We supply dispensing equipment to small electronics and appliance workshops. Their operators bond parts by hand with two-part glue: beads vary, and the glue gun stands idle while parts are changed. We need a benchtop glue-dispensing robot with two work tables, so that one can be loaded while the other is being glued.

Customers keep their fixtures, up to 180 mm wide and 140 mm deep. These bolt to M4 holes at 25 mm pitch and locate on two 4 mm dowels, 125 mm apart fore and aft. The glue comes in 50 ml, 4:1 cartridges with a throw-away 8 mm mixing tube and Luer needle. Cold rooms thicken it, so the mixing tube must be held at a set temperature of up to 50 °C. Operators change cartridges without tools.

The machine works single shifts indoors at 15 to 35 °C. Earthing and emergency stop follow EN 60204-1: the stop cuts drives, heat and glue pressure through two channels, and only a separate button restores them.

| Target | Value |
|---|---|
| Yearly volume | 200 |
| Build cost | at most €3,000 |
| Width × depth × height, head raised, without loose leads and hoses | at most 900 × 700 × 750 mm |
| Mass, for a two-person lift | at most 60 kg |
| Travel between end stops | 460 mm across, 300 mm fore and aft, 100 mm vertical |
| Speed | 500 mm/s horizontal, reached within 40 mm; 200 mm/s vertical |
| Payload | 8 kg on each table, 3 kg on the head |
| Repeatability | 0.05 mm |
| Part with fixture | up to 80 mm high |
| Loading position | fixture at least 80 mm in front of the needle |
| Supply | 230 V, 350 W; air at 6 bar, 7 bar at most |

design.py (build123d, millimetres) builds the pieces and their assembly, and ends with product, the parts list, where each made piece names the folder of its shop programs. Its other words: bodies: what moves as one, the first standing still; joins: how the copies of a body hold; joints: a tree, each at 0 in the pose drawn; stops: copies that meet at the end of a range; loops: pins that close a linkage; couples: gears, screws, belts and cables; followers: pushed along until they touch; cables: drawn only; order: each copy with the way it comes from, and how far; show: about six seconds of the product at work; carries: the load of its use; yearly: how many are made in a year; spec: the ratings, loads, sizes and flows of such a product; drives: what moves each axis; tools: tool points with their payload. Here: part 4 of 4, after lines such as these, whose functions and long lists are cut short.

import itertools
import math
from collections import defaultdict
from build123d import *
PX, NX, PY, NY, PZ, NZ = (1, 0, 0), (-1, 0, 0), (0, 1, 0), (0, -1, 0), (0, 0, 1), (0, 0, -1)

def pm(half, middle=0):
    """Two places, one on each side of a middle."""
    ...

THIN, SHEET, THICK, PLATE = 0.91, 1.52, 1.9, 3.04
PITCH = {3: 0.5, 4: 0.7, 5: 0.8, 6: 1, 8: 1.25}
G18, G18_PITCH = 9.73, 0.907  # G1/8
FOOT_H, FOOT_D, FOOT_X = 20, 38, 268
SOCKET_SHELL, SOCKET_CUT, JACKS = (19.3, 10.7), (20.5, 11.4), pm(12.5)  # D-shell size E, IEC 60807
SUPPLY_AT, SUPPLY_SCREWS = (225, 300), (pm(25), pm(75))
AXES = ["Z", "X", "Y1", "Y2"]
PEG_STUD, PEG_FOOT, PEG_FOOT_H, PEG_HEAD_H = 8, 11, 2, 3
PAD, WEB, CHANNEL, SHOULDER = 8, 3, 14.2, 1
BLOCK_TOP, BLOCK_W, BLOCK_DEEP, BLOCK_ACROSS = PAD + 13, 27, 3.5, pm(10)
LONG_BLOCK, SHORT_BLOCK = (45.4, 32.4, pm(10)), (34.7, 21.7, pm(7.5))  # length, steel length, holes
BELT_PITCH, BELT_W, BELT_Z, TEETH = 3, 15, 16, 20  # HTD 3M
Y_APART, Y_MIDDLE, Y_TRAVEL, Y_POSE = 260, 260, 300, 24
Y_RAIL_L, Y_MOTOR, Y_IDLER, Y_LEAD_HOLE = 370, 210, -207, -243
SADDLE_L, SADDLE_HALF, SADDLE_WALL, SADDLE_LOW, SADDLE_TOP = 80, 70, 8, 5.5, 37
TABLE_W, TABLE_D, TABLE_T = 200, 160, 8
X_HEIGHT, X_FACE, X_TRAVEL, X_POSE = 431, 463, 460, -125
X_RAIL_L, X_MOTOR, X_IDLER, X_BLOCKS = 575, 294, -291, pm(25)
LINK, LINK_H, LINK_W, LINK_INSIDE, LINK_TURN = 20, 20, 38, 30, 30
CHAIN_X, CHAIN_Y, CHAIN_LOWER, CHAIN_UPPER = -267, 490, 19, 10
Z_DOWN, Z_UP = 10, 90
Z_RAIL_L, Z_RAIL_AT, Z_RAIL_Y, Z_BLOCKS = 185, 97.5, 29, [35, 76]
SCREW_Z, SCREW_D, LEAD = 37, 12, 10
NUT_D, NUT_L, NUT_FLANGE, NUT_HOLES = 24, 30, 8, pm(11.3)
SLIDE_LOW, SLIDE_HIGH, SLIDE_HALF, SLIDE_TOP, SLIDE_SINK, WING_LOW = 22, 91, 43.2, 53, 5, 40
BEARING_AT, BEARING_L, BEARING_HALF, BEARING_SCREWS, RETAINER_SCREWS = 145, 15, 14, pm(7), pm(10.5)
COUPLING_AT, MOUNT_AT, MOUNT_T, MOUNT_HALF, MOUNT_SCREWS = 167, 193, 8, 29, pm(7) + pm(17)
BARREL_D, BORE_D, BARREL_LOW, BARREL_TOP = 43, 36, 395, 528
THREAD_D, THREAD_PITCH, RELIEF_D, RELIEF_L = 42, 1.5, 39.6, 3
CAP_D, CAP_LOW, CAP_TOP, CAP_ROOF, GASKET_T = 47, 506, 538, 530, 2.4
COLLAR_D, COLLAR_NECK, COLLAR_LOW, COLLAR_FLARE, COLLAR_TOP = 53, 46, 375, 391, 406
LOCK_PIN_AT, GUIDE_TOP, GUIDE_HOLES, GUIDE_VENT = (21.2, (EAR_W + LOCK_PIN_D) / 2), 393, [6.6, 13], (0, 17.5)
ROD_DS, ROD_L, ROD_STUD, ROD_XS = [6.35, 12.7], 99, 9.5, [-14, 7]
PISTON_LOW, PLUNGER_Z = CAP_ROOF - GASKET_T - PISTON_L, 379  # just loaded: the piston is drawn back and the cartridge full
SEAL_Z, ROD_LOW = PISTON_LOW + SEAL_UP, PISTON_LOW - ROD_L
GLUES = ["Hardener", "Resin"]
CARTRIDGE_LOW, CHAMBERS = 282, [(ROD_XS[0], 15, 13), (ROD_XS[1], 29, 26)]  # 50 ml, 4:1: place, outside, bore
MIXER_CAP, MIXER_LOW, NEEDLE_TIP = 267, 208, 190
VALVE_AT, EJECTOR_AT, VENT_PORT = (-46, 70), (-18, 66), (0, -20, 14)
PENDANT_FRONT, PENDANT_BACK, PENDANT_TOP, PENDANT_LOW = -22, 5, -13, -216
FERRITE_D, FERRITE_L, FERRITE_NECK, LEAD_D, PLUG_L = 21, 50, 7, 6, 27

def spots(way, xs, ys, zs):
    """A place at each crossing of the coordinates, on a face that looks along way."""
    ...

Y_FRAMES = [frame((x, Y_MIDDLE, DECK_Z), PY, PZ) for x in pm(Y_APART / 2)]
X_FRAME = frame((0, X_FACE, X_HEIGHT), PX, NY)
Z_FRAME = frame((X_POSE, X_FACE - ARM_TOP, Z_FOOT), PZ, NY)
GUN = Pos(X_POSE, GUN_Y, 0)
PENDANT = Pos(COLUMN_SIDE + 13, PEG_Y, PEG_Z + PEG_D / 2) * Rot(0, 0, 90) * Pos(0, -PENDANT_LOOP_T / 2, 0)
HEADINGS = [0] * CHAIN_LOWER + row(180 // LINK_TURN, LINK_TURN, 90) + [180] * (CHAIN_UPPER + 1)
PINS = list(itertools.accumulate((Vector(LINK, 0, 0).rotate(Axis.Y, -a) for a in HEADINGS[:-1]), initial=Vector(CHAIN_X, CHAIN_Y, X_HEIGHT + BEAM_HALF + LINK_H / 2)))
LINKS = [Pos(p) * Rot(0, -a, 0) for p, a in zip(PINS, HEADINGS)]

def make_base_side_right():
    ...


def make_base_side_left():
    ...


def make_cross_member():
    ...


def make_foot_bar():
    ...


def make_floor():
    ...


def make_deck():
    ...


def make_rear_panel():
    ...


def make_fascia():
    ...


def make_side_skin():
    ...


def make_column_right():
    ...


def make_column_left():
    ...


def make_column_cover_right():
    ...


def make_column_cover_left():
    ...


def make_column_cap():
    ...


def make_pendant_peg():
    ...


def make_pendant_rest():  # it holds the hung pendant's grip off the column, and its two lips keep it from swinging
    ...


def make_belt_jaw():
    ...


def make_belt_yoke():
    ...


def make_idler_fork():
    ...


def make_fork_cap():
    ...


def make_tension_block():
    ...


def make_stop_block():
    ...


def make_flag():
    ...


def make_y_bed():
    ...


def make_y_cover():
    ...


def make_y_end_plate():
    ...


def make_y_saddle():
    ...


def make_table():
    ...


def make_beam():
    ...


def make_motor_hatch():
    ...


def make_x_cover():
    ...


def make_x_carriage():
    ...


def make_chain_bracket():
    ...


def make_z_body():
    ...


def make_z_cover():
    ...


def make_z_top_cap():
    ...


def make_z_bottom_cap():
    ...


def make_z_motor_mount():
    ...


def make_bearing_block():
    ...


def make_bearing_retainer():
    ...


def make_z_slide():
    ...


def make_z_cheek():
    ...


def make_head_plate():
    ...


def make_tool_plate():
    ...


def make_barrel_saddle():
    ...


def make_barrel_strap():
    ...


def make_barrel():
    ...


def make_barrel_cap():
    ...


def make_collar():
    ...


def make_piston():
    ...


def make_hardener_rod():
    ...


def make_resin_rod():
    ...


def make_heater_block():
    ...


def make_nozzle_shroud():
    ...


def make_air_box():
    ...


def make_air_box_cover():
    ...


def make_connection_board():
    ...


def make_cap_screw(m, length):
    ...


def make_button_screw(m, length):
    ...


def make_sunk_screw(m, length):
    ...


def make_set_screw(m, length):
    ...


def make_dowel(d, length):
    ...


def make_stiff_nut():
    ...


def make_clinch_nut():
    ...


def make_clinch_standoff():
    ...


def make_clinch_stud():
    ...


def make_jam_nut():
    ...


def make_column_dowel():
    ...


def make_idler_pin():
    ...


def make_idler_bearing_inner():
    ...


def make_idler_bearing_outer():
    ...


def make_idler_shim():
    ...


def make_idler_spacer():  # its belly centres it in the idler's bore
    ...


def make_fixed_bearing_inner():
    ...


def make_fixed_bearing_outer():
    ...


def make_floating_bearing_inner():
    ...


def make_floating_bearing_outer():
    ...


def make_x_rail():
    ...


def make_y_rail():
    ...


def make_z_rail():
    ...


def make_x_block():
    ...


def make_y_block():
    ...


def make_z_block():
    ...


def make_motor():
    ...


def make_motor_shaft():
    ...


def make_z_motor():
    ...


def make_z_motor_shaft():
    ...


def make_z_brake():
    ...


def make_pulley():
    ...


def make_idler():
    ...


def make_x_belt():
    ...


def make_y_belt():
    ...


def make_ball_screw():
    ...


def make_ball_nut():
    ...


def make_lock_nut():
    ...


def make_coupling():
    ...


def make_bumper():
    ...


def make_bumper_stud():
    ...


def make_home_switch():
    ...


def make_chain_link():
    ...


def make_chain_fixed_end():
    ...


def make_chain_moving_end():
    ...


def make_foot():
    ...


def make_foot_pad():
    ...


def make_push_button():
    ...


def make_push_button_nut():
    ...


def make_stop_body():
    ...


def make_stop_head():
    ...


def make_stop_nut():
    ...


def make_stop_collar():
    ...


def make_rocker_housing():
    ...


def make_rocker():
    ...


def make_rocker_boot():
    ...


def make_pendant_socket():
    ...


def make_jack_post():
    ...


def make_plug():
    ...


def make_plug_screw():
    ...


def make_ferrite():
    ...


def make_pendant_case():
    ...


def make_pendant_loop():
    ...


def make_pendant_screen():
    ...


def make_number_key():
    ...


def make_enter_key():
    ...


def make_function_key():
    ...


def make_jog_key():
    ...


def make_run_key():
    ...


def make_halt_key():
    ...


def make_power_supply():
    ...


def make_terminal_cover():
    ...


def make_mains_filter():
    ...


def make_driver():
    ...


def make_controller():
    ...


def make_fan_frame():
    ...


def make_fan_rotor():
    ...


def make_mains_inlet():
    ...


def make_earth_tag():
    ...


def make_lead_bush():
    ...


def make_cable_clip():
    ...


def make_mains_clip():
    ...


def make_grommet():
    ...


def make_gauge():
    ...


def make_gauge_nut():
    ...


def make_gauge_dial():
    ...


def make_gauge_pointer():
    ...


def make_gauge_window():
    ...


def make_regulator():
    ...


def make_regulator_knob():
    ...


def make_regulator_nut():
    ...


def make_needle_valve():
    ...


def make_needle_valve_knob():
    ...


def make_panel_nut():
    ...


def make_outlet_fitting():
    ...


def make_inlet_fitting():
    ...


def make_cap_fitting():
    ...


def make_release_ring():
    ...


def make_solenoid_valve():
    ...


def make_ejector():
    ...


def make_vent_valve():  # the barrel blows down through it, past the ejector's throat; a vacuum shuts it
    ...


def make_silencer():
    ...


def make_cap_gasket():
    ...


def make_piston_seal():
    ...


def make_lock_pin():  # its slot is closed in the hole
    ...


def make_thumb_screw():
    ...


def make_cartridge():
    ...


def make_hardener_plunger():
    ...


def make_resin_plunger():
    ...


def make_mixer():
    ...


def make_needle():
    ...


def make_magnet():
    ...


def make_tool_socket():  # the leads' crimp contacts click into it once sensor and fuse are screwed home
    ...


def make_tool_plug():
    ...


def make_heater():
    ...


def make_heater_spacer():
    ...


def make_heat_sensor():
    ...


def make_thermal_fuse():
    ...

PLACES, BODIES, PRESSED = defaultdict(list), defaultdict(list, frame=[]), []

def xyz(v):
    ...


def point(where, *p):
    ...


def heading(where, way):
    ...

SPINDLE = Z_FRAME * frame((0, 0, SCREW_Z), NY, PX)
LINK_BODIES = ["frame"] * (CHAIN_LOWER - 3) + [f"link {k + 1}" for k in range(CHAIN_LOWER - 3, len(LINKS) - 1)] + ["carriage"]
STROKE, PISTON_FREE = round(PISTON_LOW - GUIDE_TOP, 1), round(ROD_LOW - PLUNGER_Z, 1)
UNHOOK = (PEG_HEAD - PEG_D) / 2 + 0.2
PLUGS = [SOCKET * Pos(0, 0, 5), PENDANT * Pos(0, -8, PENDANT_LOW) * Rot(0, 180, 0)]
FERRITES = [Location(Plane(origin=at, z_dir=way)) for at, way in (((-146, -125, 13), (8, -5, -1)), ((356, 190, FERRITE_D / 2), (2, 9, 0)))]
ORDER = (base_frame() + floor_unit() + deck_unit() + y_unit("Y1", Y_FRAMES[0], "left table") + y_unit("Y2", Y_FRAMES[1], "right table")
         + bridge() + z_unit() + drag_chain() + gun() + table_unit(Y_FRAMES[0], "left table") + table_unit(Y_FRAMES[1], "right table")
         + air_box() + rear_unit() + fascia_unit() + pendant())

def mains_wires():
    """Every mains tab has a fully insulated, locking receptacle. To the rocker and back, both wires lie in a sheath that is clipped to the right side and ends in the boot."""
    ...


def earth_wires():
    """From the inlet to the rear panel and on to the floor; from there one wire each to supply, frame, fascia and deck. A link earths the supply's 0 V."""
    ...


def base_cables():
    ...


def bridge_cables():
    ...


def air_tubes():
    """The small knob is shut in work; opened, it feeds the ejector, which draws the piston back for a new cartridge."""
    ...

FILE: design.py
def pendant_lead():
    def sleeve(at):
        return [(point(at, 0, 0, z), heading(at, PZ)) for z in pm(FERRITE_L / 2)]

    low = LEAD_D / 2
    points = [(point(PLUGS[0], 0, 0, PLUG_L), NY), *sleeve(FERRITES[0]), ((-75, -160, low), (1, 0, 0)), ((11, -119, low), (9, 4.5, 0)), ((217, -45, low), (9, 3, 0)),
              ((310, 45, low), (4, 9, 0)), *sleeve(FERRITES[1]), ((379, 340, low), (0, 1, 0))]
    end = ["pendant", xyz(point(PLUGS[1], 0, 0, PLUG_L - 8)), heading(PLUGS[1], NZ)]
    return {"d": LEAD_D, "finish": "black rubber", "through": [["frame", xyz(p), xyz(Vector(*way).normalized())] for p, way in points] + [end]}


CABLES = mains_wires() + earth_wires() + base_cables() + bridge_cables() + air_tubes() + [pendant_lead()]


# The parts list

def made(material, finish, *names, **words):
    return {name: {"folder": name.lower().replace(" ", "_"), "material": material, "finish": finish, **words} for name in names}


def bought(name, material, finish, grams, threads=(), **words):
    return {"bought": name, "material": material, "finish": finish, "grams": grams, **({"threads": threads} if threads else {}), **words}


def threads(d, places, length, pitch=None, male=False):
    return [{"male": male, "d": d, "pitch": pitch or PITCH[d], "from": xyz(at.position), "to": xyz(point(at, 0, 0, -length))} for at in places]


def stud(d, top, length, pitch=None):
    return threads(d, [Pos(0, 0, top)], length, pitch, True)


def nut_thread(d, top, length, pitch=None):
    return threads(d, [Pos(0, 0, top)], length, pitch)


def guide(axis, length, kind, grams, name):
    unit = f"profile rail and carriage miniature 12, {name}, {length} long"
    return {f"{axis} rail": bought(unit, "bearing steel", "ground steel", round(0.65 * length)),
            f"{axis} block": bought(unit, "bearing steel", "ground steel", grams, threads(3, spots(PZ, kind[2], BLOCK_ACROSS, BLOCK_TOP - PAD), BLOCK_DEEP))}


SATIN, STANDARDS = "anodised aluminium", {"Cap": "ISO4762", "Button": "ISO7380", "Sunk": "ISO10642", "Set": "ISO4026"}
STEPPER = "two-phase stepper motor 57 frame, 56 long, D shaft 8, 1.2 N m, 2.8 A, with socket"
BRAKE_STEPPER = "stepper motor 57 frame, 1.2 N m, 2.8 A, with spring-applied brake 0.5 N m 24 V, with sockets"
BALL_SCREW, CHAIN = "ball screw and nut 12 x 10, thread 148 long", "drag chain 16 x 30, pitch 20, R38, with end brackets"
TEACH, LEAD_NAME = "teach pendant, 3.2 inch screen, 24 V", "pendant lead with two 9-pin D-shell plugs"
BUMPER, FOOT, FAN_NAME = "polyurethane bumper 10 x 12 with stud M4 x 6, 90 Shore A", "machine foot 38 with rubber pad, M8 x 16, 100 kg", "case fan 24 V 2 W, 60 square, 25 deep"
STOP_NAME, BUTTON_NAME = "emergency stop button 16 mm, 30 mm low head, twist release, 2 NC", "stainless flat-head button switch for a 19 hole, 1 NO, 24 V 2 A"
ROCKER_NAME = "KCD4 double-pole mains rocker switch, red, 230 V 16 A"
SUPPLY, TOOL_CONNECTOR = "switching power supply unit 230 V in, 24 V 14.6 A 350 W out", "keyed latching connector pair, 4 poles, 3 A, with fixing ear"
GAUGE_NAME, REGULATOR_NAME = "panel pressure gauge 40, 0 to 10 bar", "panel air regulator 0.5 to 7 bar with push-in ports"
BULKHEAD, CAP_FITTING = "self-sealing bulkhead push-in fitting M12 x 1, 6 mm tube", "push-in air fitting G1/8, 6 mm tube, short"
THROTTLE, CARTRIDGE = "panel needle valve M12 x 1 with push-in ports", "two-part glue cartridge 50 ml, 4:1"
BARREL_THREADS = stud(THREAD_D, COLLAR_TOP - RELIEF_L, COLLAR_TOP - RELIEF_L - BARREL_LOW, THREAD_PITCH) + stud(THREAD_D, BARREL_TOP, BARREL_TOP - CAP_LOW - RELIEF_L, THREAD_PITCH)

PIECES = {
    **made("aluminium 6063-T6", SATIN, "Fascia", "Column left", "Column right", "Beam", "X cover", "X carriage", "Y bed", "Y cover", "Y saddle", "Z body", "Z cover"),
    **made("aluminium 6061-T6", SATIN, "Base side left", "Base side right", "Cross member", "Foot bar", "Table", "Belt jaw", "Belt yoke", "Idler fork", "Tension block", "Stop block",
           "Z top cap", "Z bottom cap", "Z motor mount", "Bearing block", "Z slide", "Z cheek", "Head plate", "Barrel saddle", "Barrel strap", "Heater block"),
    **made("aluminium 5052-H32", SATIN, "Side skin", "Column cover left", "Column cover right", "Column cap", "Motor hatch", "Y end plate", "Fork cap"),
    **made("galvanised steel DX51D", "zinc steel", "Floor", "Rear panel", "Chain bracket", "Bearing retainer", "Flag"),
    **made("steel DC01", "#e8e8e4 paint", "Air box", "Air box cover"),
    **made("stainless steel 304", "polished stainless steel", "Deck"),
    **made("phenolic laminate", "#d4540f plastic", "Tool plate"),
    **made("PA12", "black plastic", "Nozzle shroud", "Pendant rest"),
    **made("FR4", "green plastic", "Connection board"),
    **made("aluminium 6061-T6", "polished aluminium", "Barrel", threads=BARREL_THREADS),
    **made("aluminium 6061-T6", "polished aluminium", "Barrel cap",
           threads=nut_thread(THREAD_D, CAP_ROOF - RELIEF_L, CAP_ROOF - RELIEF_L - CAP_LOW, THREAD_PITCH) + nut_thread(G18, CAP_TOP, CAP_TOP - CAP_ROOF, G18_PITCH)),
    **made("aluminium 6061-T6", "polished aluminium", "Collar", threads=nut_thread(THREAD_D, COLLAR_TOP, COLLAR_TOP - GUIDE_TOP - RELIEF_L, THREAD_PITCH)),
    **made("acetal (POM)", "white plastic", "Piston", threads=threads(4, spots(NZ, ROD_XS, 0, PISTON_LOW), ROD_STUD + 1.5)),
    **made("stainless steel 303", "stainless steel", "Hardener rod", "Resin rod", threads=stud(4, ROD_L + ROD_STUD, ROD_STUD - 1.5)),
    **made("stainless steel 303", "stainless steel", "Pendant peg", threads=stud(5, -2, PEG_STUD - 2)),
    **{name: {"bought": f"{STANDARDS[name.split()[0]]} {name.split()[2]}", "finish": "stainless steel"} for name in PLACES if " screw M" in name},
    **{name: {"bought": f"ISO2338 {name.split()[1]}"} for name in PLACES if name.startswith("Dowel")},
    "Magnet": {"bought": "MAGNET 6x3"},
    "Stiff nut": {"bought": "ISO10511 M4"},
    "Clinch nut": {"bought": "CLINCH M3"},
    "Clinch standoff": {"bought": "STANDOFF M3x10"},
    "Clinch stud": {"bought": "STUD M4x12"},  # hardened, to bite into the stainless deck
    "Jam nut": {"bought": "ISO4035 M4"},
    "Column dowel": {"bought": "ISO2338 5x20"},
    "Idler pin": {"bought": "ISO2338 5x26"},
    **{f"{name} bearing {part}": {"bought": f"BEARING {size}"} for name, size in (("Idler", 695), ("Fixed", 6900), ("Floating", 688)) for part in ("inner", "outer")},
    "Idler spacer": bought("self-centring bearing spacer 5 x 10.6 x 10", "aluminium 6061", "aluminium", 1.6),
    "Idler shim": bought("precision shim 5 x 7.5 x 1", "stainless steel 304", "stainless steel", 0.2),
    **guide("X", X_RAIL_L, LONG_BLOCK, 54, "long"), **guide("Y", Y_RAIL_L, LONG_BLOCK, 54, "long"), **guide("Z", Z_RAIL_L, SHORT_BLOCK, 34, "standard"),
    "Motor": bought(STEPPER, "laminated steel", "black paint", 680),
    "Motor shaft": bought(STEPPER, "stainless steel 303", "ground steel", 20),
    "Z motor": bought(BRAKE_STEPPER, "laminated steel", "black paint", 680),
    "Z motor shaft": bought(BRAKE_STEPPER, "stainless steel 303", "ground steel", 20),
    "Z brake": bought(BRAKE_STEPPER, "mild steel S235", "zinc steel", 200),
    "Pulley": bought("hubless timing pulley HTD 3M, 20 teeth, 15 mm belt, bore 8", "aluminium 6061", "aluminium", 9, threads(4, spots(NX, -8, 0, 0), 4)),
    "Idler": bought("toothed idler pulley HTD 3M, 20 teeth, 15 mm belt, for two bearings 695", "aluminium 6061", "aluminium", 6),
    "X belt": bought("timing belt round-tooth 3 mm, 15 wide, open, cut 1230 long, 410 teeth", "rubber", "black rubber", 40, flexible=True),
    "Y belt": bought("timing belt round-tooth 3 mm, 15 wide, open, cut 894 long, 298 teeth", "rubber", "black rubber", 30, flexible=True),
    "Ball screw": bought(BALL_SCREW, "bearing steel", "bright steel", 145, stud(SCREW_D, BEARING_AT + 3, BEARING_AT + 3, LEAD) + stud(10, COUPLING_AT - 0.5, 7.5, 1)),
    "Ball nut": bought(BALL_SCREW, "bearing steel", "grey steel", 130, nut_thread(SCREW_D, NUT_L, NUT_L + NUT_FLANGE, LEAD)),
    "Lock nut": bought("bearing lock nut M10 x 1", "steel C45", "blackened steel", 4, nut_thread(10, 6, 6, 1)),
    "Coupling": bought("bellows clamp coupling 20 x 25, bores 8 and 8, 1.5 N m", "aluminium 6061", "aluminium", 16),
    "Bumper": bought(BUMPER, "TPU", "black rubber", 1),
    "Bumper stud": bought(BUMPER, "zinc steel", "zinc steel", 1.5, stud(4, 0, 6)),
    "Home switch": bought("slotted optical sensor, 5 mm gap, 24 V NPN, with socket", "pbt", "black plastic", 3),
    **{name: bought(CHAIN, "PA6-GF30", "black plastic", 5) for name in ("Chain link", "Chain fixed end", "Chain moving end")},
    "Foot": bought(FOOT, "zinc steel", "chrome", 70, stud(8, FOOT_H + 16, 16)),
    "Foot pad": bought(FOOT, "rubber", "black rubber", 6),
    "Push button": bought(BUTTON_NAME, "stainless steel 304", "stainless steel", 25, stud(19, 0, 16, 1)),
    "Push button nut": bought(BUTTON_NAME, "nickel brass", "nickel", 4, nut_thread(19, 3, 3, 1)),
    "Stop body": bought(STOP_NAME, "pa6", "#f2cf0c plastic", 10, stud(16, -0.5, 9, 1)),
    "Stop head": bought(STOP_NAME, "pa6", "#d8202a plastic", 6),
    "Stop nut": bought(STOP_NAME, "pa6", "grey plastic", 1.5, nut_thread(16, 4, 4, 1)),
    "Stop collar": bought("yellow legend disc 40 for a 16 mm hole", "pvc", "#f2cf0c plastic", 1),
    "Rocker housing": bought(ROCKER_NAME, "pa66", "black plastic", 11),
    "Rocker": bought(ROCKER_NAME, "pc", "#d01414 plastic", 4),
    "Rocker boot": bought("insulating boot for a 31 x 25 rocker", "silicone", "black rubber", 5),
    "Pendant socket": bought("D-shell panel socket, 9 pins", "zinc steel", "nickel", 7),
    "Jack post": bought("D-shell jack post M3", "brass", "nickel", 1, stud(3, 0, 5) + nut_thread(3, 4, 3.5)),
    "Plug": bought(LEAD_NAME, "pvc", "#27408b plastic", 18),
    "Plug screw": bought(LEAD_NAME, "zinc steel", "#27408b plastic", 2, stud(3, -12, 4.7)),
    "Ferrite": bought("moulded ferrite sleeve 21 x 50 for a 6 mm cable", "ferrite", "black plastic", 30),
    "Pendant case": bought(TEACH, "abs", "#202022 plastic", 340, threads(3, spots(NZ, JACKS, -8, PENDANT_LOW), 4)),
    "Pendant loop": bought(TEACH, "abs", "#e8681c plastic", 4),
    "Pendant screen": bought(TEACH, "glass", "#101513 plastic", 10),
    **{f"{name} key": bought(TEACH, "abs", f"{colour} plastic", 0.2)
       for name, colour in (("Number", "#dde6ea"), ("Enter", "#dde6ea"), ("Function", "#58bfe8"), ("Jog", "#4a3428"), ("Run", "#f07838"), ("Halt", "#d8303a"))},
    "Power supply": bought(SUPPLY, "aluminium", "aluminium", 760, threads(4, spots(NZ, *SUPPLY_SCREWS, 0), 5)),
    "Terminal cover": bought(SUPPLY, "pc", "clear", 1.5),
    "Mains filter": bought("potted mains filter 250 V 6 A", "pbt", "grey plastic", 90),
    "Driver": bought("stepper driver 20 to 50 V, 4.2 A peak", "aluminium", "black paint", 280),
    "Controller": bought("four-axis dispensing motion controller 24 V 5 W, 100 kHz", "zinc steel", "dark grey paint", 450),
    "Fan frame": bought(FAN_NAME, "pbt", "black plastic", 38),
    "Fan rotor": bought(FAN_NAME, "pbt", "dark grey plastic", 26),
    "Mains inlet": bought("IEC appliance inlet C14, 10 A, with fuse, screwed, 4.8 mm tabs", "pa6", "black plastic", 18),
    "Earth tag": bought("serrated crimp ring terminal M4 for the earth wire", "copper", "tin", 1),
    "Lead bush": bought("nylon snap-in cable bush for a 9 mm hole, bore 7", "pa66", "black plastic", 0.3),
    "Cable clip": bought("nylon P-clip 4 mm, 10 wide, M4, black", "pa6", "black plastic", 0.55),
    "Mains clip": bought("nylon P-clip 6 mm, 10 wide, M4, black", "pa6", "black plastic", 0.65),
    "Grommet": bought("rubber grommet for a 12 mm hole, 12 x 8, 3 mm panel", "rubber", "black rubber", 1),
    "Gauge": bought(GAUGE_NAME, "stainless steel 304", "chrome", 70, stud(40, 0, 10, 1)),
    "Gauge nut": bought(GAUGE_NAME, "brass", "nickel", 15, nut_thread(40, 4, 4, 1)),
    "Gauge dial": bought(GAUGE_NAME, "aluminium", "#dcecf6 paint", 2),
    "Gauge pointer": bought(GAUGE_NAME, "aluminium", "black paint", 0.2),
    "Gauge window": bought(GAUGE_NAME, "pc", "clear", 1.3),
    "Regulator": bought(REGULATOR_NAME, "aluminium", "black paint", 170, stud(30, 11 - SHEET, 11, 1.5)),
    "Regulator knob": bought(REGULATOR_NAME, "abs", "black plastic", 10),
    "Regulator nut": bought(REGULATOR_NAME, "pa6", "black plastic", 4, nut_thread(30, 7, 7, 1.5)),
    "Needle valve": bought(THROTTLE, "brass", "nickel", 35, stud(12, 8, 8 + SHEET, 1) + stud(5, 17, 5)),
    "Needle valve knob": bought(THROTTLE, "brass", "nickel", 12, nut_thread(5, 17, 4)),
    "Panel nut": bought("thin panel nut M12 x 1, 14 across flats", "brass", "nickel", 1.5, nut_thread(12, 3, 3, 1)),
    "Outlet fitting": bought(BULKHEAD, "brass", "brass", 15, stud(12, 0, 14, 1)),
    "Inlet fitting": bought(BULKHEAD, "brass", "brass", 20, stud(12, 0, 14, 1)),
    "Release ring": bought(BULKHEAD, "pom", "#2c56c0 plastic", 0.3),
    "Cap fitting": bought(CAP_FITTING, "brass", "brass", 10, stud(G18, 0, 6, G18_PITCH)),
    "Cap release ring": bought(CAP_FITTING, "pom", "#2c56c0 plastic", 0.3),
    "Solenoid valve": bought("3/2 solenoid air valve 24 V 4 W, 12 mm2, with push-in ports", "aluminium", "black paint", 110, threads(3, spots(NZ, 0, pm(9), 0), 8)),
    "Ejector": bought("vacuum ejector, nozzle 0.5, exhaust G1/8", "aluminium", "aluminium", 40,
                      threads(3, spots(NZ, 0, pm(15), 0), 8) + threads(G18, spots(NZ, 0, 0, 0) + spots(NY, *VENT_PORT), 8, G18_PITCH)),
    "Vent valve": bought("air check valve G1/8, 12 mm2, opens at 0.05 bar", "brass", "nickel", 14, stud(G18, 0, 6, G18_PITCH)),
    "Silencer": bought("plastic air silencer G1/8", "pp", "#1f74c8 plastic", 3, stud(G18, 0, 6, G18_PITCH)),
    "Cap gasket": bought("flat gasket 34 x 42 x 2.4, NBR", "rubber NBR", "black rubber", 1.4),
    "Piston seal": {"bought": "ORING 32x2", "material": "rubber NBR"},
    "Lock pin": bought("slotted spring pin ISO 8752 2 x 12, heavy duty", "spring steel", "blackened steel", 0.2),
    "Thumb screw": bought("thumb screw M4 x 14 with a plastic knob 15", "zinc steel", "black plastic", 4, stud(4, 0, 14)),
    "Cartridge": bought(CARTRIDGE, "pp", "white plastic", 75, stud(11, CARTRIDGE_LOW, 8, 1.5)),
    "Hardener plunger": bought(CARTRIDGE, "hdpe", "white plastic", 1),
    "Resin plunger": bought(CARTRIDGE, "hdpe", "white plastic", 3),
    "Mixer": bought("throw-away static mixing tube 8 x 80 with Luer lock", "pp", "grey plastic", 3, nut_thread(11, CARTRIDGE_LOW, 8, 1.5) + stud(4, MIXER_LOW, 6)),
    "Needle": bought("Luer dispensing needle 1.2", "stainless steel 304", "stainless steel", 1, nut_thread(4, MIXER_LOW, 6)),
    "Heater": bought("heating rod 24 V 15 W, 6 across, 20 long", "stainless steel 304", "stainless steel", 4),
    "Heater spacer": bought("steatite insulating washer 4.3 x 9 x 2", "ceramic", "white ceramic", 0.3),
    "Heat sensor": bought("screw-in Pt1000 temperature sensor M4", "stainless steel 304", "stainless steel", 2, stud(4, 0, 5)),
    "Thermal fuse": bought("screw-in thermal fuse M4, 72 C 5 A", "brass", "brass", 2, stud(4, 0, 5)),
    **{name: bought(TOOL_CONNECTOR, "pa66", "black plastic", 1.2) for name in ("Tool socket", "Tool plug")},
}

JOINS = [
    *[[f"Idler bearing outer-{k + 1}", f"Idler-{k // 2 + 1}", "press"] for k in range(6)],
    ["Floating bearing inner-1", "Ball screw-1", "press"],  # a k5 journal, a few microns tight; drawn at size
    ["Coupling-1", "Ball screw-1", "clamp"], ["Coupling-1", "Z motor shaft-1", "clamp"],
    ["Rocker housing-1", "Fascia-1", "snap"],
    *[[f"Lead bush-{k}", f"Y bed-{k}", "snap"] for k in (1, 2)],
    ["Barrel strap-1", "Barrel-1", "clamp"],
    ["Rocker boot-1", "Rocker housing-1", "press"],
    *[join for k in (1, 2) for join in ([f"Magnet-{k}", "Tool plate-1", "glue"], [f"Magnet-{k + 2}", "Nozzle shroud-1", "glue"], [f"Magnet-{k + 2}", f"Magnet-{k}", "magnet"])],
    *PRESSED,
]

# Motion: name, frame, body, travel, pose, motor and idler of each belt axis
BELT_AXES = [("Y1", Y_FRAMES[0], "left table", Y_TRAVEL, Y_POSE, Y_MOTOR, Y_IDLER), ("Y2", Y_FRAMES[1], "right table", Y_TRAVEL, Y_POSE, Y_MOTOR, Y_IDLER),
             ("X", X_FRAME, "carriage", X_TRAVEL, X_POSE, X_MOTOR, X_IDLER)]


def joint(name, kind, on, moves, at, axis, **words):
    return {"name": name, "type": kind, "on": on, "moves": moves, "at": xyz(at), "axis": list(axis), **words}


JOINTS = [j for name, at, body, travel, pose, motor, idler in BELT_AXES for j in (
    joint(name, "slide", "frame", body, point(at, pose, 0, BLOCK_TOP), heading(at, PX), range=pm(travel / 2, -pose)),
    joint(f"{name} motor", "hinge", "frame", f"{name} rotor", point(at, motor, 0, 0), heading(at, PZ)),
    joint(f"{name} idler", "hinge", "frame", f"{name} idler", point(at, idler, 0, BELT_Z), heading(at, PZ)))] + [
    joint("Z", "slide", "carriage", "head", point(Z_FRAME, SLIDE_LOW + NUT_L, 0, BLOCK_TOP), PZ, range=[-Z_DOWN, Z_UP]),
    joint("Z motor", "hinge", "carriage", "Z rotor", point(SPINDLE, 0, 0, BEARING_AT + 9), PZ),
    joint("dose", "slide", "head", "piston", point(GUN, 0, 0, SEAL_Z), NZ, range=[0, STROKE], holds_by=["Piston seal-1", "Barrel-1"]),
    *[joint(name.lower(), "slide", "head", name.lower(), PLACES[f"{name} plunger"][0].position, NZ, range=[0, STROKE - PISTON_FREE], holds_by="load") for name in GLUES],
    # the pendant's weight keeps it behind the peg's head, which guides it for the first part of the lift; above that it is free in the hand, to teach
    joint("unhook", "slide", "frame", "pendant", PENDANT.position, heading(PENDANT, PZ), range=[0, round(UNHOOK - 1, 1)], lifts_off=True)] + [
    joint(LINK_BODIES[k], "hinge", LINK_BODIES[k - 1], LINK_BODIES[k], PINS[k], NY, limp=True,
          range=[HEADINGS[k - 1] - HEADINGS[k], HEADINGS[k - 1] - HEADINGS[k] + LINK_TURN]) for k in range(CHAIN_LOWER - 3, len(LINKS) - 1)]

COUPLES = [c for k, (name, *_) in enumerate(BELT_AXES, 1) for belt_name in ["X belt-1" if name == "X" else f"Y belt-{k}"] for c in (
    {"follows": f"{name} motor", "drive": name, "ratio": -360 / (TEETH * BELT_PITCH), "between": [f"Pulley-{k}", f"Belt jaw-{k}"], "belt": belt_name},
    {"follows": f"{name} idler", "drive": f"{name} motor", "between": [f"Idler-{k}", f"Pulley-{k}"], "belt": belt_name})] + [
    {"follows": "Z motor", "drive": "Z", "ratio": -360 / LEAD, "between": ["Ball screw-1", "Ball nut-1"], "unit": True}]

# The ranges run from bumper to bumper; each home switch trips 4 before its bumper, and the controller keeps off them
STOPS = [{"joint": name, "at": end, "between": [stopped, f"Bumper-{2 * k + e + 1}"]}
         for k, ((name, _, _, travel, pose, *_), stopped) in enumerate(zip(BELT_AXES, ("Y saddle-1", "Y saddle-2", "X carriage-1")))
         for e, end in enumerate(pm(travel / 2, -pose))] + [
    {"joint": "Z", "at": Z_UP, "between": ["Z slide-1", "Bumper-7"]}, {"joint": "Z", "at": -Z_DOWN, "between": ["Z slide-1", "Bumper-8"]},
    {"joint": "dose", "at": 0, "between": ["Piston-1", "Cap gasket-1"]}, {"joint": "dose", "at": STROKE, "between": ["Piston-1", "Collar-1"]}]


def chain_angles(x):
    """The chain's hinges with the carriage at x: the bend rolls on at half its speed."""
    middle, turn, span = CHAIN_LOWER + 2.5, LINK_TURN, PINS[-1] - PINS[0]
    for _ in range(30):
        headings = [min(max(90 + (k - middle) * turn, 0), 180) for k in range(len(LINKS) - 1)]
        middle += (span.X + x - LINK * sum(math.cos(math.radians(a)) for a in headings)) / (2 * LINK)
        turn *= LINK * sum(math.sin(math.radians(a)) for a in headings) / span.Z
    return {LINK_BODIES[k]: round(headings[k] - headings[k - 1] - HEADINGS[k] + HEADINGS[k - 1], 3) for k in range(CHAIN_LOWER - 3, len(LINKS) - 1)}


def show(*moves):
    steps, now = [], dict.fromkeys(AXES + ["dose"], 0)
    for seconds, goal in moves:
        count = max(round(abs(goal.get("X", now["X"]) - now["X"]) / (LINK / 2)), 1)
        for k in range(1, count + 1):
            pose = {axis: round(at + (goal.get(axis, at) - at) * k / count, 2) for axis, at in now.items()}
            steps.append({"move": {**pose, **chain_angles(pose["X"])}, "seconds": round(seconds / count, 3), "steady": count > 1})
        now.update(goal)
    return steps


SHOW = show((0.6, {"Z": 50, "Y2": -170, "dose": 10}), (0.4, {"X": -40, "Y1": 50, "Z": 0}),
            (0.35, {"X": 40, "dose": 10.5}), (0.35, {"Y1": -30, "dose": 11}), (0.35, {"X": -40, "dose": 11.5}), (0.35, {"Y1": 50, "dose": 12}),
            (0.4, {"Z": 70}), (0.9, {"X": 220, "Y1": -170, "Y2": 50}), (0.4, {"Z": 0}),
            (0.35, {"X": 300, "dose": 12.5}), (0.35, {"Y2": -30, "dose": 13}), (0.35, {"X": 220, "dose": 13.5}), (0.35, {"Y2": 50, "dose": 14}),
            (0.6, {"Z": 70, "Y1": 0, "Y2": -170}))


def placed(name, piece):
    return [at * piece for at in PLACES[name]]


if __name__ == "__main__":
    assembly = Compound(children=[
        *placed("Base side left", make_base_side_left()),  # Base side left
        *placed("Cross member", make_cross_member()),  # Cross member
        *placed("Foot bar", make_foot_bar()),  # Foot bar
        *placed("Base side right", make_base_side_right()),  # Base side right
        *placed("Earth tag", make_earth_tag()),  # Earth tag
        *placed("Mains clip", make_mains_clip()),  # Mains clip
        *placed("Floor", make_floor()),  # Floor
        *placed("Clinch nut", make_clinch_nut()),  # Clinch nut
        *placed("Clinch standoff", make_clinch_standoff()),  # Clinch standoff
        *placed("Clinch stud", make_clinch_stud()),  # Clinch stud
        *placed("Stiff nut", make_stiff_nut()),  # Stiff nut
        *placed("Power supply", make_power_supply()),  # Power supply
        *placed("Terminal cover", make_terminal_cover()),  # Terminal cover
        *placed("Mains filter", make_mains_filter()),  # Mains filter
        *placed("Controller", make_controller()),  # Controller
        *placed("Driver", make_driver()),  # Driver
        *placed("Connection board", make_connection_board()),  # Connection board
        *placed("Foot", make_foot()),  # Foot
        *placed("Foot pad", make_foot_pad()),  # Foot pad
        *placed("Rear panel", make_rear_panel()),  # Rear panel
        *placed("Fan frame", make_fan_frame()),  # Fan frame
        *placed("Fan rotor", make_fan_rotor()),  # Fan rotor
        *placed("Mains inlet", make_mains_inlet()),  # Mains inlet
        *placed("Fascia", make_fascia()),  # Fascia
        *placed("Push button", make_push_button()),  # Push button
        *placed("Push button nut", make_push_button_nut()),  # Push button nut
        *placed("Stop collar", make_stop_collar()),  # Stop collar
        *placed("Stop body", make_stop_body()),  # Stop body
        *placed("Stop head", make_stop_head()),  # Stop head
        *placed("Stop nut", make_stop_nut()),  # Stop nut
        *placed("Rocker housing", make_rocker_housing()),  # Rocker housing
        *placed("Rocker", make_rocker()),  # Rocker
        *placed("Rocker boot", make_rocker_boot()),  # Rocker boot
        *placed("Pendant socket", make_pendant_socket()),  # Pendant socket
        *placed("Jack post", make_jack_post()),  # Jack post
        *placed("Side skin", make_side_skin()),  # Side skin
        *placed("Deck", make_deck()),  # Deck
        *placed("Y bed", make_y_bed()),  # Y bed
        *placed("Lead bush", make_lead_bush()),  # Lead bush
        *placed("Y rail", make_y_rail()),  # Y rail
        *placed("Y block", make_y_block()),  # Y block
        *placed("Motor", make_motor()),  # Motor
        *placed("Motor shaft", make_motor_shaft()),  # Motor shaft
        *placed("Pulley", make_pulley()),  # Pulley
        *placed("Idler", make_idler()),  # Idler
        *placed("Idler bearing outer", make_idler_bearing_outer()),  # Idler bearing outer
        *placed("Idler bearing inner", make_idler_bearing_inner()),  # Idler bearing inner
        *placed("Idler spacer", make_idler_spacer()),  # Idler spacer
        *placed("Idler shim", make_idler_shim()),  # Idler shim
        *placed("Idler fork", make_idler_fork()),  # Idler fork
        *placed("Fork cap", make_fork_cap()),  # Fork cap
        *placed("Idler pin", make_idler_pin()),  # Idler pin
        *placed("Y belt", make_y_belt()),  # Y belt
        *placed("Tension block", make_tension_block()),  # Tension block
        *placed("Jam nut", make_jam_nut()),  # Jam nut
        *placed("Belt jaw", make_belt_jaw()),  # Belt jaw
        *placed("Belt yoke", make_belt_yoke()),  # Belt yoke
        *placed("Y saddle", make_y_saddle()),  # Y saddle
        *placed("Flag", make_flag()),  # Flag
        *placed("Stop block", make_stop_block()),  # Stop block
        *placed("Bumper stud", make_bumper_stud()),  # Bumper stud
        *placed("Bumper", make_bumper()),  # Bumper
        *placed("Home switch", make_home_switch()),  # Home switch
        *placed("Y cover", make_y_cover()),  # Y cover
        *placed("Y end plate", make_y_end_plate()),  # Y end plate
        *placed("Table", make_table()),  # Table
        *placed("Beam", make_beam()),  # Beam
        *placed("X rail", make_x_rail()),  # X rail
        *placed("X block", make_x_block()),  # X block
        *placed("X belt", make_x_belt()),  # X belt
        *placed("X carriage", make_x_carriage()),  # X carriage
        *placed("Motor hatch", make_motor_hatch()),  # Motor hatch
        *placed("Column dowel", make_column_dowel()),  # Column dowel
        *placed("Column left", make_column_left()),  # Column left
        *placed("Column cover left", make_column_cover_left()),  # Column cover left
        *placed("Column cap", make_column_cap()),  # Column cap
        *placed("Column right", make_column_right()),  # Column right
        *placed("Column cover right", make_column_cover_right()),  # Column cover right
        *placed("X cover", make_x_cover()),  # X cover
        *placed("Z body", make_z_body()),  # Z body
        *placed("Z rail", make_z_rail()),  # Z rail
        *placed("Z block", make_z_block()),  # Z block
        *placed("Bearing block", make_bearing_block()),  # Bearing block
        *placed("Fixed bearing outer", make_fixed_bearing_outer()),  # Fixed bearing outer
        *placed("Fixed bearing inner", make_fixed_bearing_inner()),  # Fixed bearing inner
        *placed("Bearing retainer", make_bearing_retainer()),  # Bearing retainer
        *placed("Z slide", make_z_slide()),  # Z slide
        *placed("Ball screw", make_ball_screw()),  # Ball screw
        *placed("Ball nut", make_ball_nut()),  # Ball nut
        *placed("Lock nut", make_lock_nut()),  # Lock nut
        *placed("Coupling", make_coupling()),  # Coupling
        *placed("Z motor mount", make_z_motor_mount()),  # Z motor mount
        *placed("Z motor", make_z_motor()),  # Z motor
        *placed("Z brake", make_z_brake()),  # Z brake
        *placed("Z motor shaft", make_z_motor_shaft()),  # Z motor shaft
        *placed("Z bottom cap", make_z_bottom_cap()),  # Z bottom cap
        *placed("Floating bearing outer", make_floating_bearing_outer()),  # Floating bearing outer
        *placed("Floating bearing inner", make_floating_bearing_inner()),  # Floating bearing inner
        *placed("Z top cap", make_z_top_cap()),  # Z top cap
        *placed("Z cover", make_z_cover()),  # Z cover
        *placed("Z cheek", make_z_cheek()),  # Z cheek
        *placed("Cable clip", make_cable_clip()),  # Cable clip
        *placed("Head plate", make_head_plate()),  # Head plate
        *placed("Chain link", make_chain_link()),  # Chain link
        *placed("Chain bracket", make_chain_bracket()),  # Chain bracket
        *placed("Chain fixed end", make_chain_fixed_end()),  # Chain fixed end

        *placed("Chain moving end", make_chain_moving_end()),  # Chain moving end
        *placed("Heater block", make_heater_block()),  # Heater block
        *placed("Heater", make_heater()),  # Heater
        *placed("Heat sensor", make_heat_sensor()),  # Heat sensor
        *placed("Thermal fuse", make_thermal_fuse()),  # Thermal fuse
        *placed("Heater spacer", make_heater_spacer()),  # Heater spacer
        *placed("Tool plate", make_tool_plate()),  # Tool plate
        *placed("Barrel saddle", make_barrel_saddle()),  # Barrel saddle
        *placed("Nozzle shroud", make_nozzle_shroud()),  # Nozzle shroud
        *placed("Magnet", make_magnet()),  # Magnet
        *placed("Tool socket", make_tool_socket()),  # Tool socket
        *placed("Tool plug", make_tool_plug()),  # Tool plug
        *placed("Mixer", make_mixer()),  # Mixer
        *placed("Needle", make_needle()),  # Needle
        *placed("Hardener plunger", make_hardener_plunger()),  # Hardener plunger
        *placed("Resin plunger", make_resin_plunger()),  # Resin plunger
        *placed("Cartridge", make_cartridge()),  # Cartridge
        *placed("Barrel", make_barrel()),  # Barrel
        *placed("Collar", make_collar()),  # Collar
        *placed("Thumb screw", make_thumb_screw()),  # Thumb screw
        *placed("Piston", make_piston()),  # Piston
        *placed("Piston seal", make_piston_seal()),  # Piston seal
        *placed("Hardener rod", make_hardener_rod()),  # Hardener rod
        *placed("Resin rod", make_resin_rod()),  # Resin rod
        *placed("Cap gasket", make_cap_gasket()),  # Cap gasket
        *placed("Barrel cap", make_barrel_cap()),  # Barrel cap
        *placed("Cap fitting", make_cap_fitting()),  # Cap fitting
        *placed("Cap release ring", make_release_ring()),  # Cap release ring
        *placed("Barrel strap", make_barrel_strap()),  # Barrel strap
        *placed("Air box", make_air_box()),  # Air box
        *placed("Outlet fitting", make_outlet_fitting()),  # Outlet fitting
        *placed("Release ring", make_release_ring()),  # Release ring
        *placed("Panel nut", make_panel_nut()),  # Panel nut
        *placed("Regulator", make_regulator()),  # Regulator
        *placed("Regulator knob", make_regulator_knob()),  # Regulator knob
        *placed("Regulator nut", make_regulator_nut()),  # Regulator nut
        *placed("Inlet fitting", make_inlet_fitting()),  # Inlet fitting
        *placed("Gauge", make_gauge()),  # Gauge
        *placed("Gauge dial", make_gauge_dial()),  # Gauge dial
        *placed("Gauge pointer", make_gauge_pointer()),  # Gauge pointer
        *placed("Gauge window", make_gauge_window()),  # Gauge window
        *placed("Gauge nut", make_gauge_nut()),  # Gauge nut
        *placed("Needle valve", make_needle_valve()),  # Needle valve
        *placed("Needle valve knob", make_needle_valve_knob()),  # Needle valve knob
        *placed("Solenoid valve", make_solenoid_valve()),  # Solenoid valve
        *placed("Ejector", make_ejector()),  # Ejector
        *placed("Vent valve", make_vent_valve()),  # Vent valve
        *placed("Silencer", make_silencer()),  # Silencer
        *placed("Grommet", make_grommet()),  # Grommet
        *placed("Air box cover", make_air_box_cover()),  # Air box cover
        *placed("Pendant case", make_pendant_case()),  # Pendant case
        *placed("Pendant loop", make_pendant_loop()),  # Pendant loop
        *placed("Pendant screen", make_pendant_screen()),  # Pendant screen
        *placed("Number key", make_number_key()),  # Number key
        *placed("Enter key", make_enter_key()),  # Enter key
        *placed("Function key", make_function_key()),  # Function key
        *placed("Jog key", make_jog_key()),  # Jog key
        *placed("Run key", make_run_key()),  # Run key
        *placed("Halt key", make_halt_key()),  # Halt key
        *placed("Plug", make_plug()),  # Plug
        *placed("Plug screw", make_plug_screw()),  # Plug screw
        *placed("Pendant peg", make_pendant_peg()),  # Pendant peg
        *placed("Pendant rest", make_pendant_rest()),  # Pendant rest
        *placed("Ferrite", make_ferrite()),  # Ferrite
        *placed("Lock pin", make_lock_pin()),  # Lock pin
        *placed("Dowel 3x8", make_dowel(3, 8)),  # Dowel 3x8
        *placed("Dowel 4x10", make_dowel(4, 10)),  # Dowel 4x10
        *placed("Dowel 4x40", make_dowel(4, 40)),  # Dowel 4x40
        *placed("Dowel 5x16", make_dowel(5, 16)),  # Dowel 5x16
        *placed("Button screw M3x6", make_button_screw(3, 6)),  # Button screw M3x6
        *placed("Button screw M3x8", make_button_screw(3, 8)),  # Button screw M3x8
        *placed("Button screw M3x10", make_button_screw(3, 10)),  # Button screw M3x10
        *placed("Button screw M4x6", make_button_screw(4, 6)),  # Button screw M4x6
        *placed("Button screw M4x8", make_button_screw(4, 8)),  # Button screw M4x8
        *placed("Button screw M4x10", make_button_screw(4, 10)),  # Button screw M4x10
        *placed("Button screw M4x12", make_button_screw(4, 12)),  # Button screw M4x12
        *placed("Button screw M4x16", make_button_screw(4, 16)),  # Button screw M4x16
        *placed("Cap screw M3x6", make_cap_screw(3, 6)),  # Cap screw M3x6
        *placed("Cap screw M3x10", make_cap_screw(3, 10)),  # Cap screw M3x10
        *placed("Cap screw M3x30", make_cap_screw(3, 30)),  # Cap screw M3x30
        *placed("Cap screw M4x12", make_cap_screw(4, 12)),  # Cap screw M4x12
        *placed("Cap screw M4x16", make_cap_screw(4, 16)),  # Cap screw M4x16
        *placed("Cap screw M4x20", make_cap_screw(4, 20)),  # Cap screw M4x20
        *placed("Cap screw M4x25", make_cap_screw(4, 25)),  # Cap screw M4x25
        *placed("Cap screw M5x12", make_cap_screw(5, 12)),  # Cap screw M5x12
        *placed("Cap screw M5x14", make_cap_screw(5, 14)),  # Cap screw M5x14
        *placed("Cap screw M6x25", make_cap_screw(6, 25)),  # Cap screw M6x25
        *placed("Set screw M3x5", make_set_screw(3, 5)),  # Set screw M3x5
        *placed("Set screw M3x6", make_set_screw(3, 6)),  # Set screw M3x6
        *placed("Set screw M4x4", make_set_screw(4, 4)),  # Set screw M4x4
        *placed("Sunk screw M3x8", make_sunk_screw(3, 8)),  # Sunk screw M3x8
        *placed("Sunk screw M3x10", make_sunk_screw(3, 10)),  # Sunk screw M3x10
        *placed("Sunk screw M3x16", make_sunk_screw(3, 16)),  # Sunk screw M3x16
        *placed("Sunk screw M4x14", make_sunk_screw(4, 14)),  # Sunk screw M4x14
        *placed("Sunk screw M4x16", make_sunk_screw(4, 16)),  # Sunk screw M4x16
        *placed("Sunk screw M5x16", make_sunk_screw(5, 16)),  # Sunk screw M5x16
    ])

product = {
    "name": "Benchtop dual-Y four-axis dispensing robot",
    "yearly": 200,
    "pieces": PIECES,
    "bodies": dict(BODIES),
    "joins": JOINS,
    "joints": JOINTS,
    "stops": STOPS,
    "loops": [{"between": [LINK_BODIES[-2], "carriage"], "at": xyz(PINS[-1]), "axis": list(NY)}],
    "couples": COUPLES,
    # the rods only push, and lie on the plungers between shots; for reloading the piston goes back without them
    "followers": [{"joint": name.lower(), "between": [f"{name} plunger-1", f"{name} rod-1"], "toward": -1} for name in GLUES],
    # 1.2 N m holding torque: half of it in steady work on the belts' 9.55 mm radius, a third on the screw's 10 mm lead at 90 %
    "drives": [*[{"joint": name, "by": [f"Motor-{k}", f"Motor shaft-{k}"], "rated": 62, "peak": 125, "speed": 500} for k, (name, *_) in enumerate(BELT_AXES, 1)],
               {"joint": "Z", "by": ["Z motor-1", "Z motor shaft-1"], "rated": 225, "peak": 675, "speed": 200, "brake": True}],
    "tools": [{"on": "Head plate-1", "at": xyz(point(GUN, 0, 0, NEEDLE_TIP)), "payload_kg": 3},
              *[{"on": f"Table-{k}", "at": xyz(point(at, Y_POSE, 0, SADDLE_TOP + TABLE_T)), "payload_kg": 8} for k, at in enumerate(Y_FRAMES, 1)]],
    "carries": [{"on": [f"Table-{k}"], "newtons": 80} for k in (1, 2)],
    # Rails: 230 V, 2 A from the fused inlet through the filter and both poles of the rocker to the supply; earth to rear panel, floor, supply and its 0 V, frame, fascia and deck.
    #   24 V, 14.6 A from the supply to the connection board (15 A fuse), of which 9.5 A are used. From it: LOGIC, 0.7 A, behind a 2 A fuse; 5 V for the thermostat;
    #   through a soft start and two force-guided stop relays in series (6 A a pole), DRIVE_A, 4 A, and DRIVE_B, 4.8 A, which feeds AUX, 0.8 A, behind a 2 A fuse.
    # Z and X motors (2.8 A): Driver-1 and -2 (4.2 A) on DRIVE_A; Y1 and Y2: Driver-3 and -4 on DRIVE_B; 5 mm cables of four 0.75 mm2 cores; step and direction by 4 mm cables.
    #   The Y cables stay in the base; X climbs the left column into the beam; Z goes on through the drag chain.
    # Air valve (0.17 A) and heater with thermal fuse (0.63 A): a MOSFET each on AUX. Z brake (0.25 A): a MOSFET, fed with the first stop relay's coil.
    #   Brake and heater with its Pt1000 through the chain, the heater on to the tool plug; valve through the grommet.
    # Four home switches, three start and purge buttons, reset button and fan: plugs on the board, on LOGIC; their signals and the controller's 24 V share the 6 mm cable.
    # Stop button: each contact feeds one self-holding relay, so it cuts the drivers and the heater, closes the brake and vents the air. Only the reset button
    #   brings them back, and only if both relays have dropped. Pendant: 24 V and serial from the controller.
    "cables": CABLES,
    "order": ORDER,
    "show": SHOW,
    "spec": {
        "grams": 52000,
        "volts": 230, "watts": 350, "hot": {"Heater-1": 50},  # a warmer that steadies the glue's flow, from room temperature up
        "loads": [{"in": "Barrel-1", "bar": 7}],
        "flows": [{"of": "air", "bar": 6, "in": xyz(point(GUN, 0, 0, CAP_TOP + 12)), "out": xyz(point(GUN, 0, 0, CAP_ROOF - 1.5)), "bore": 2.5}]},
}
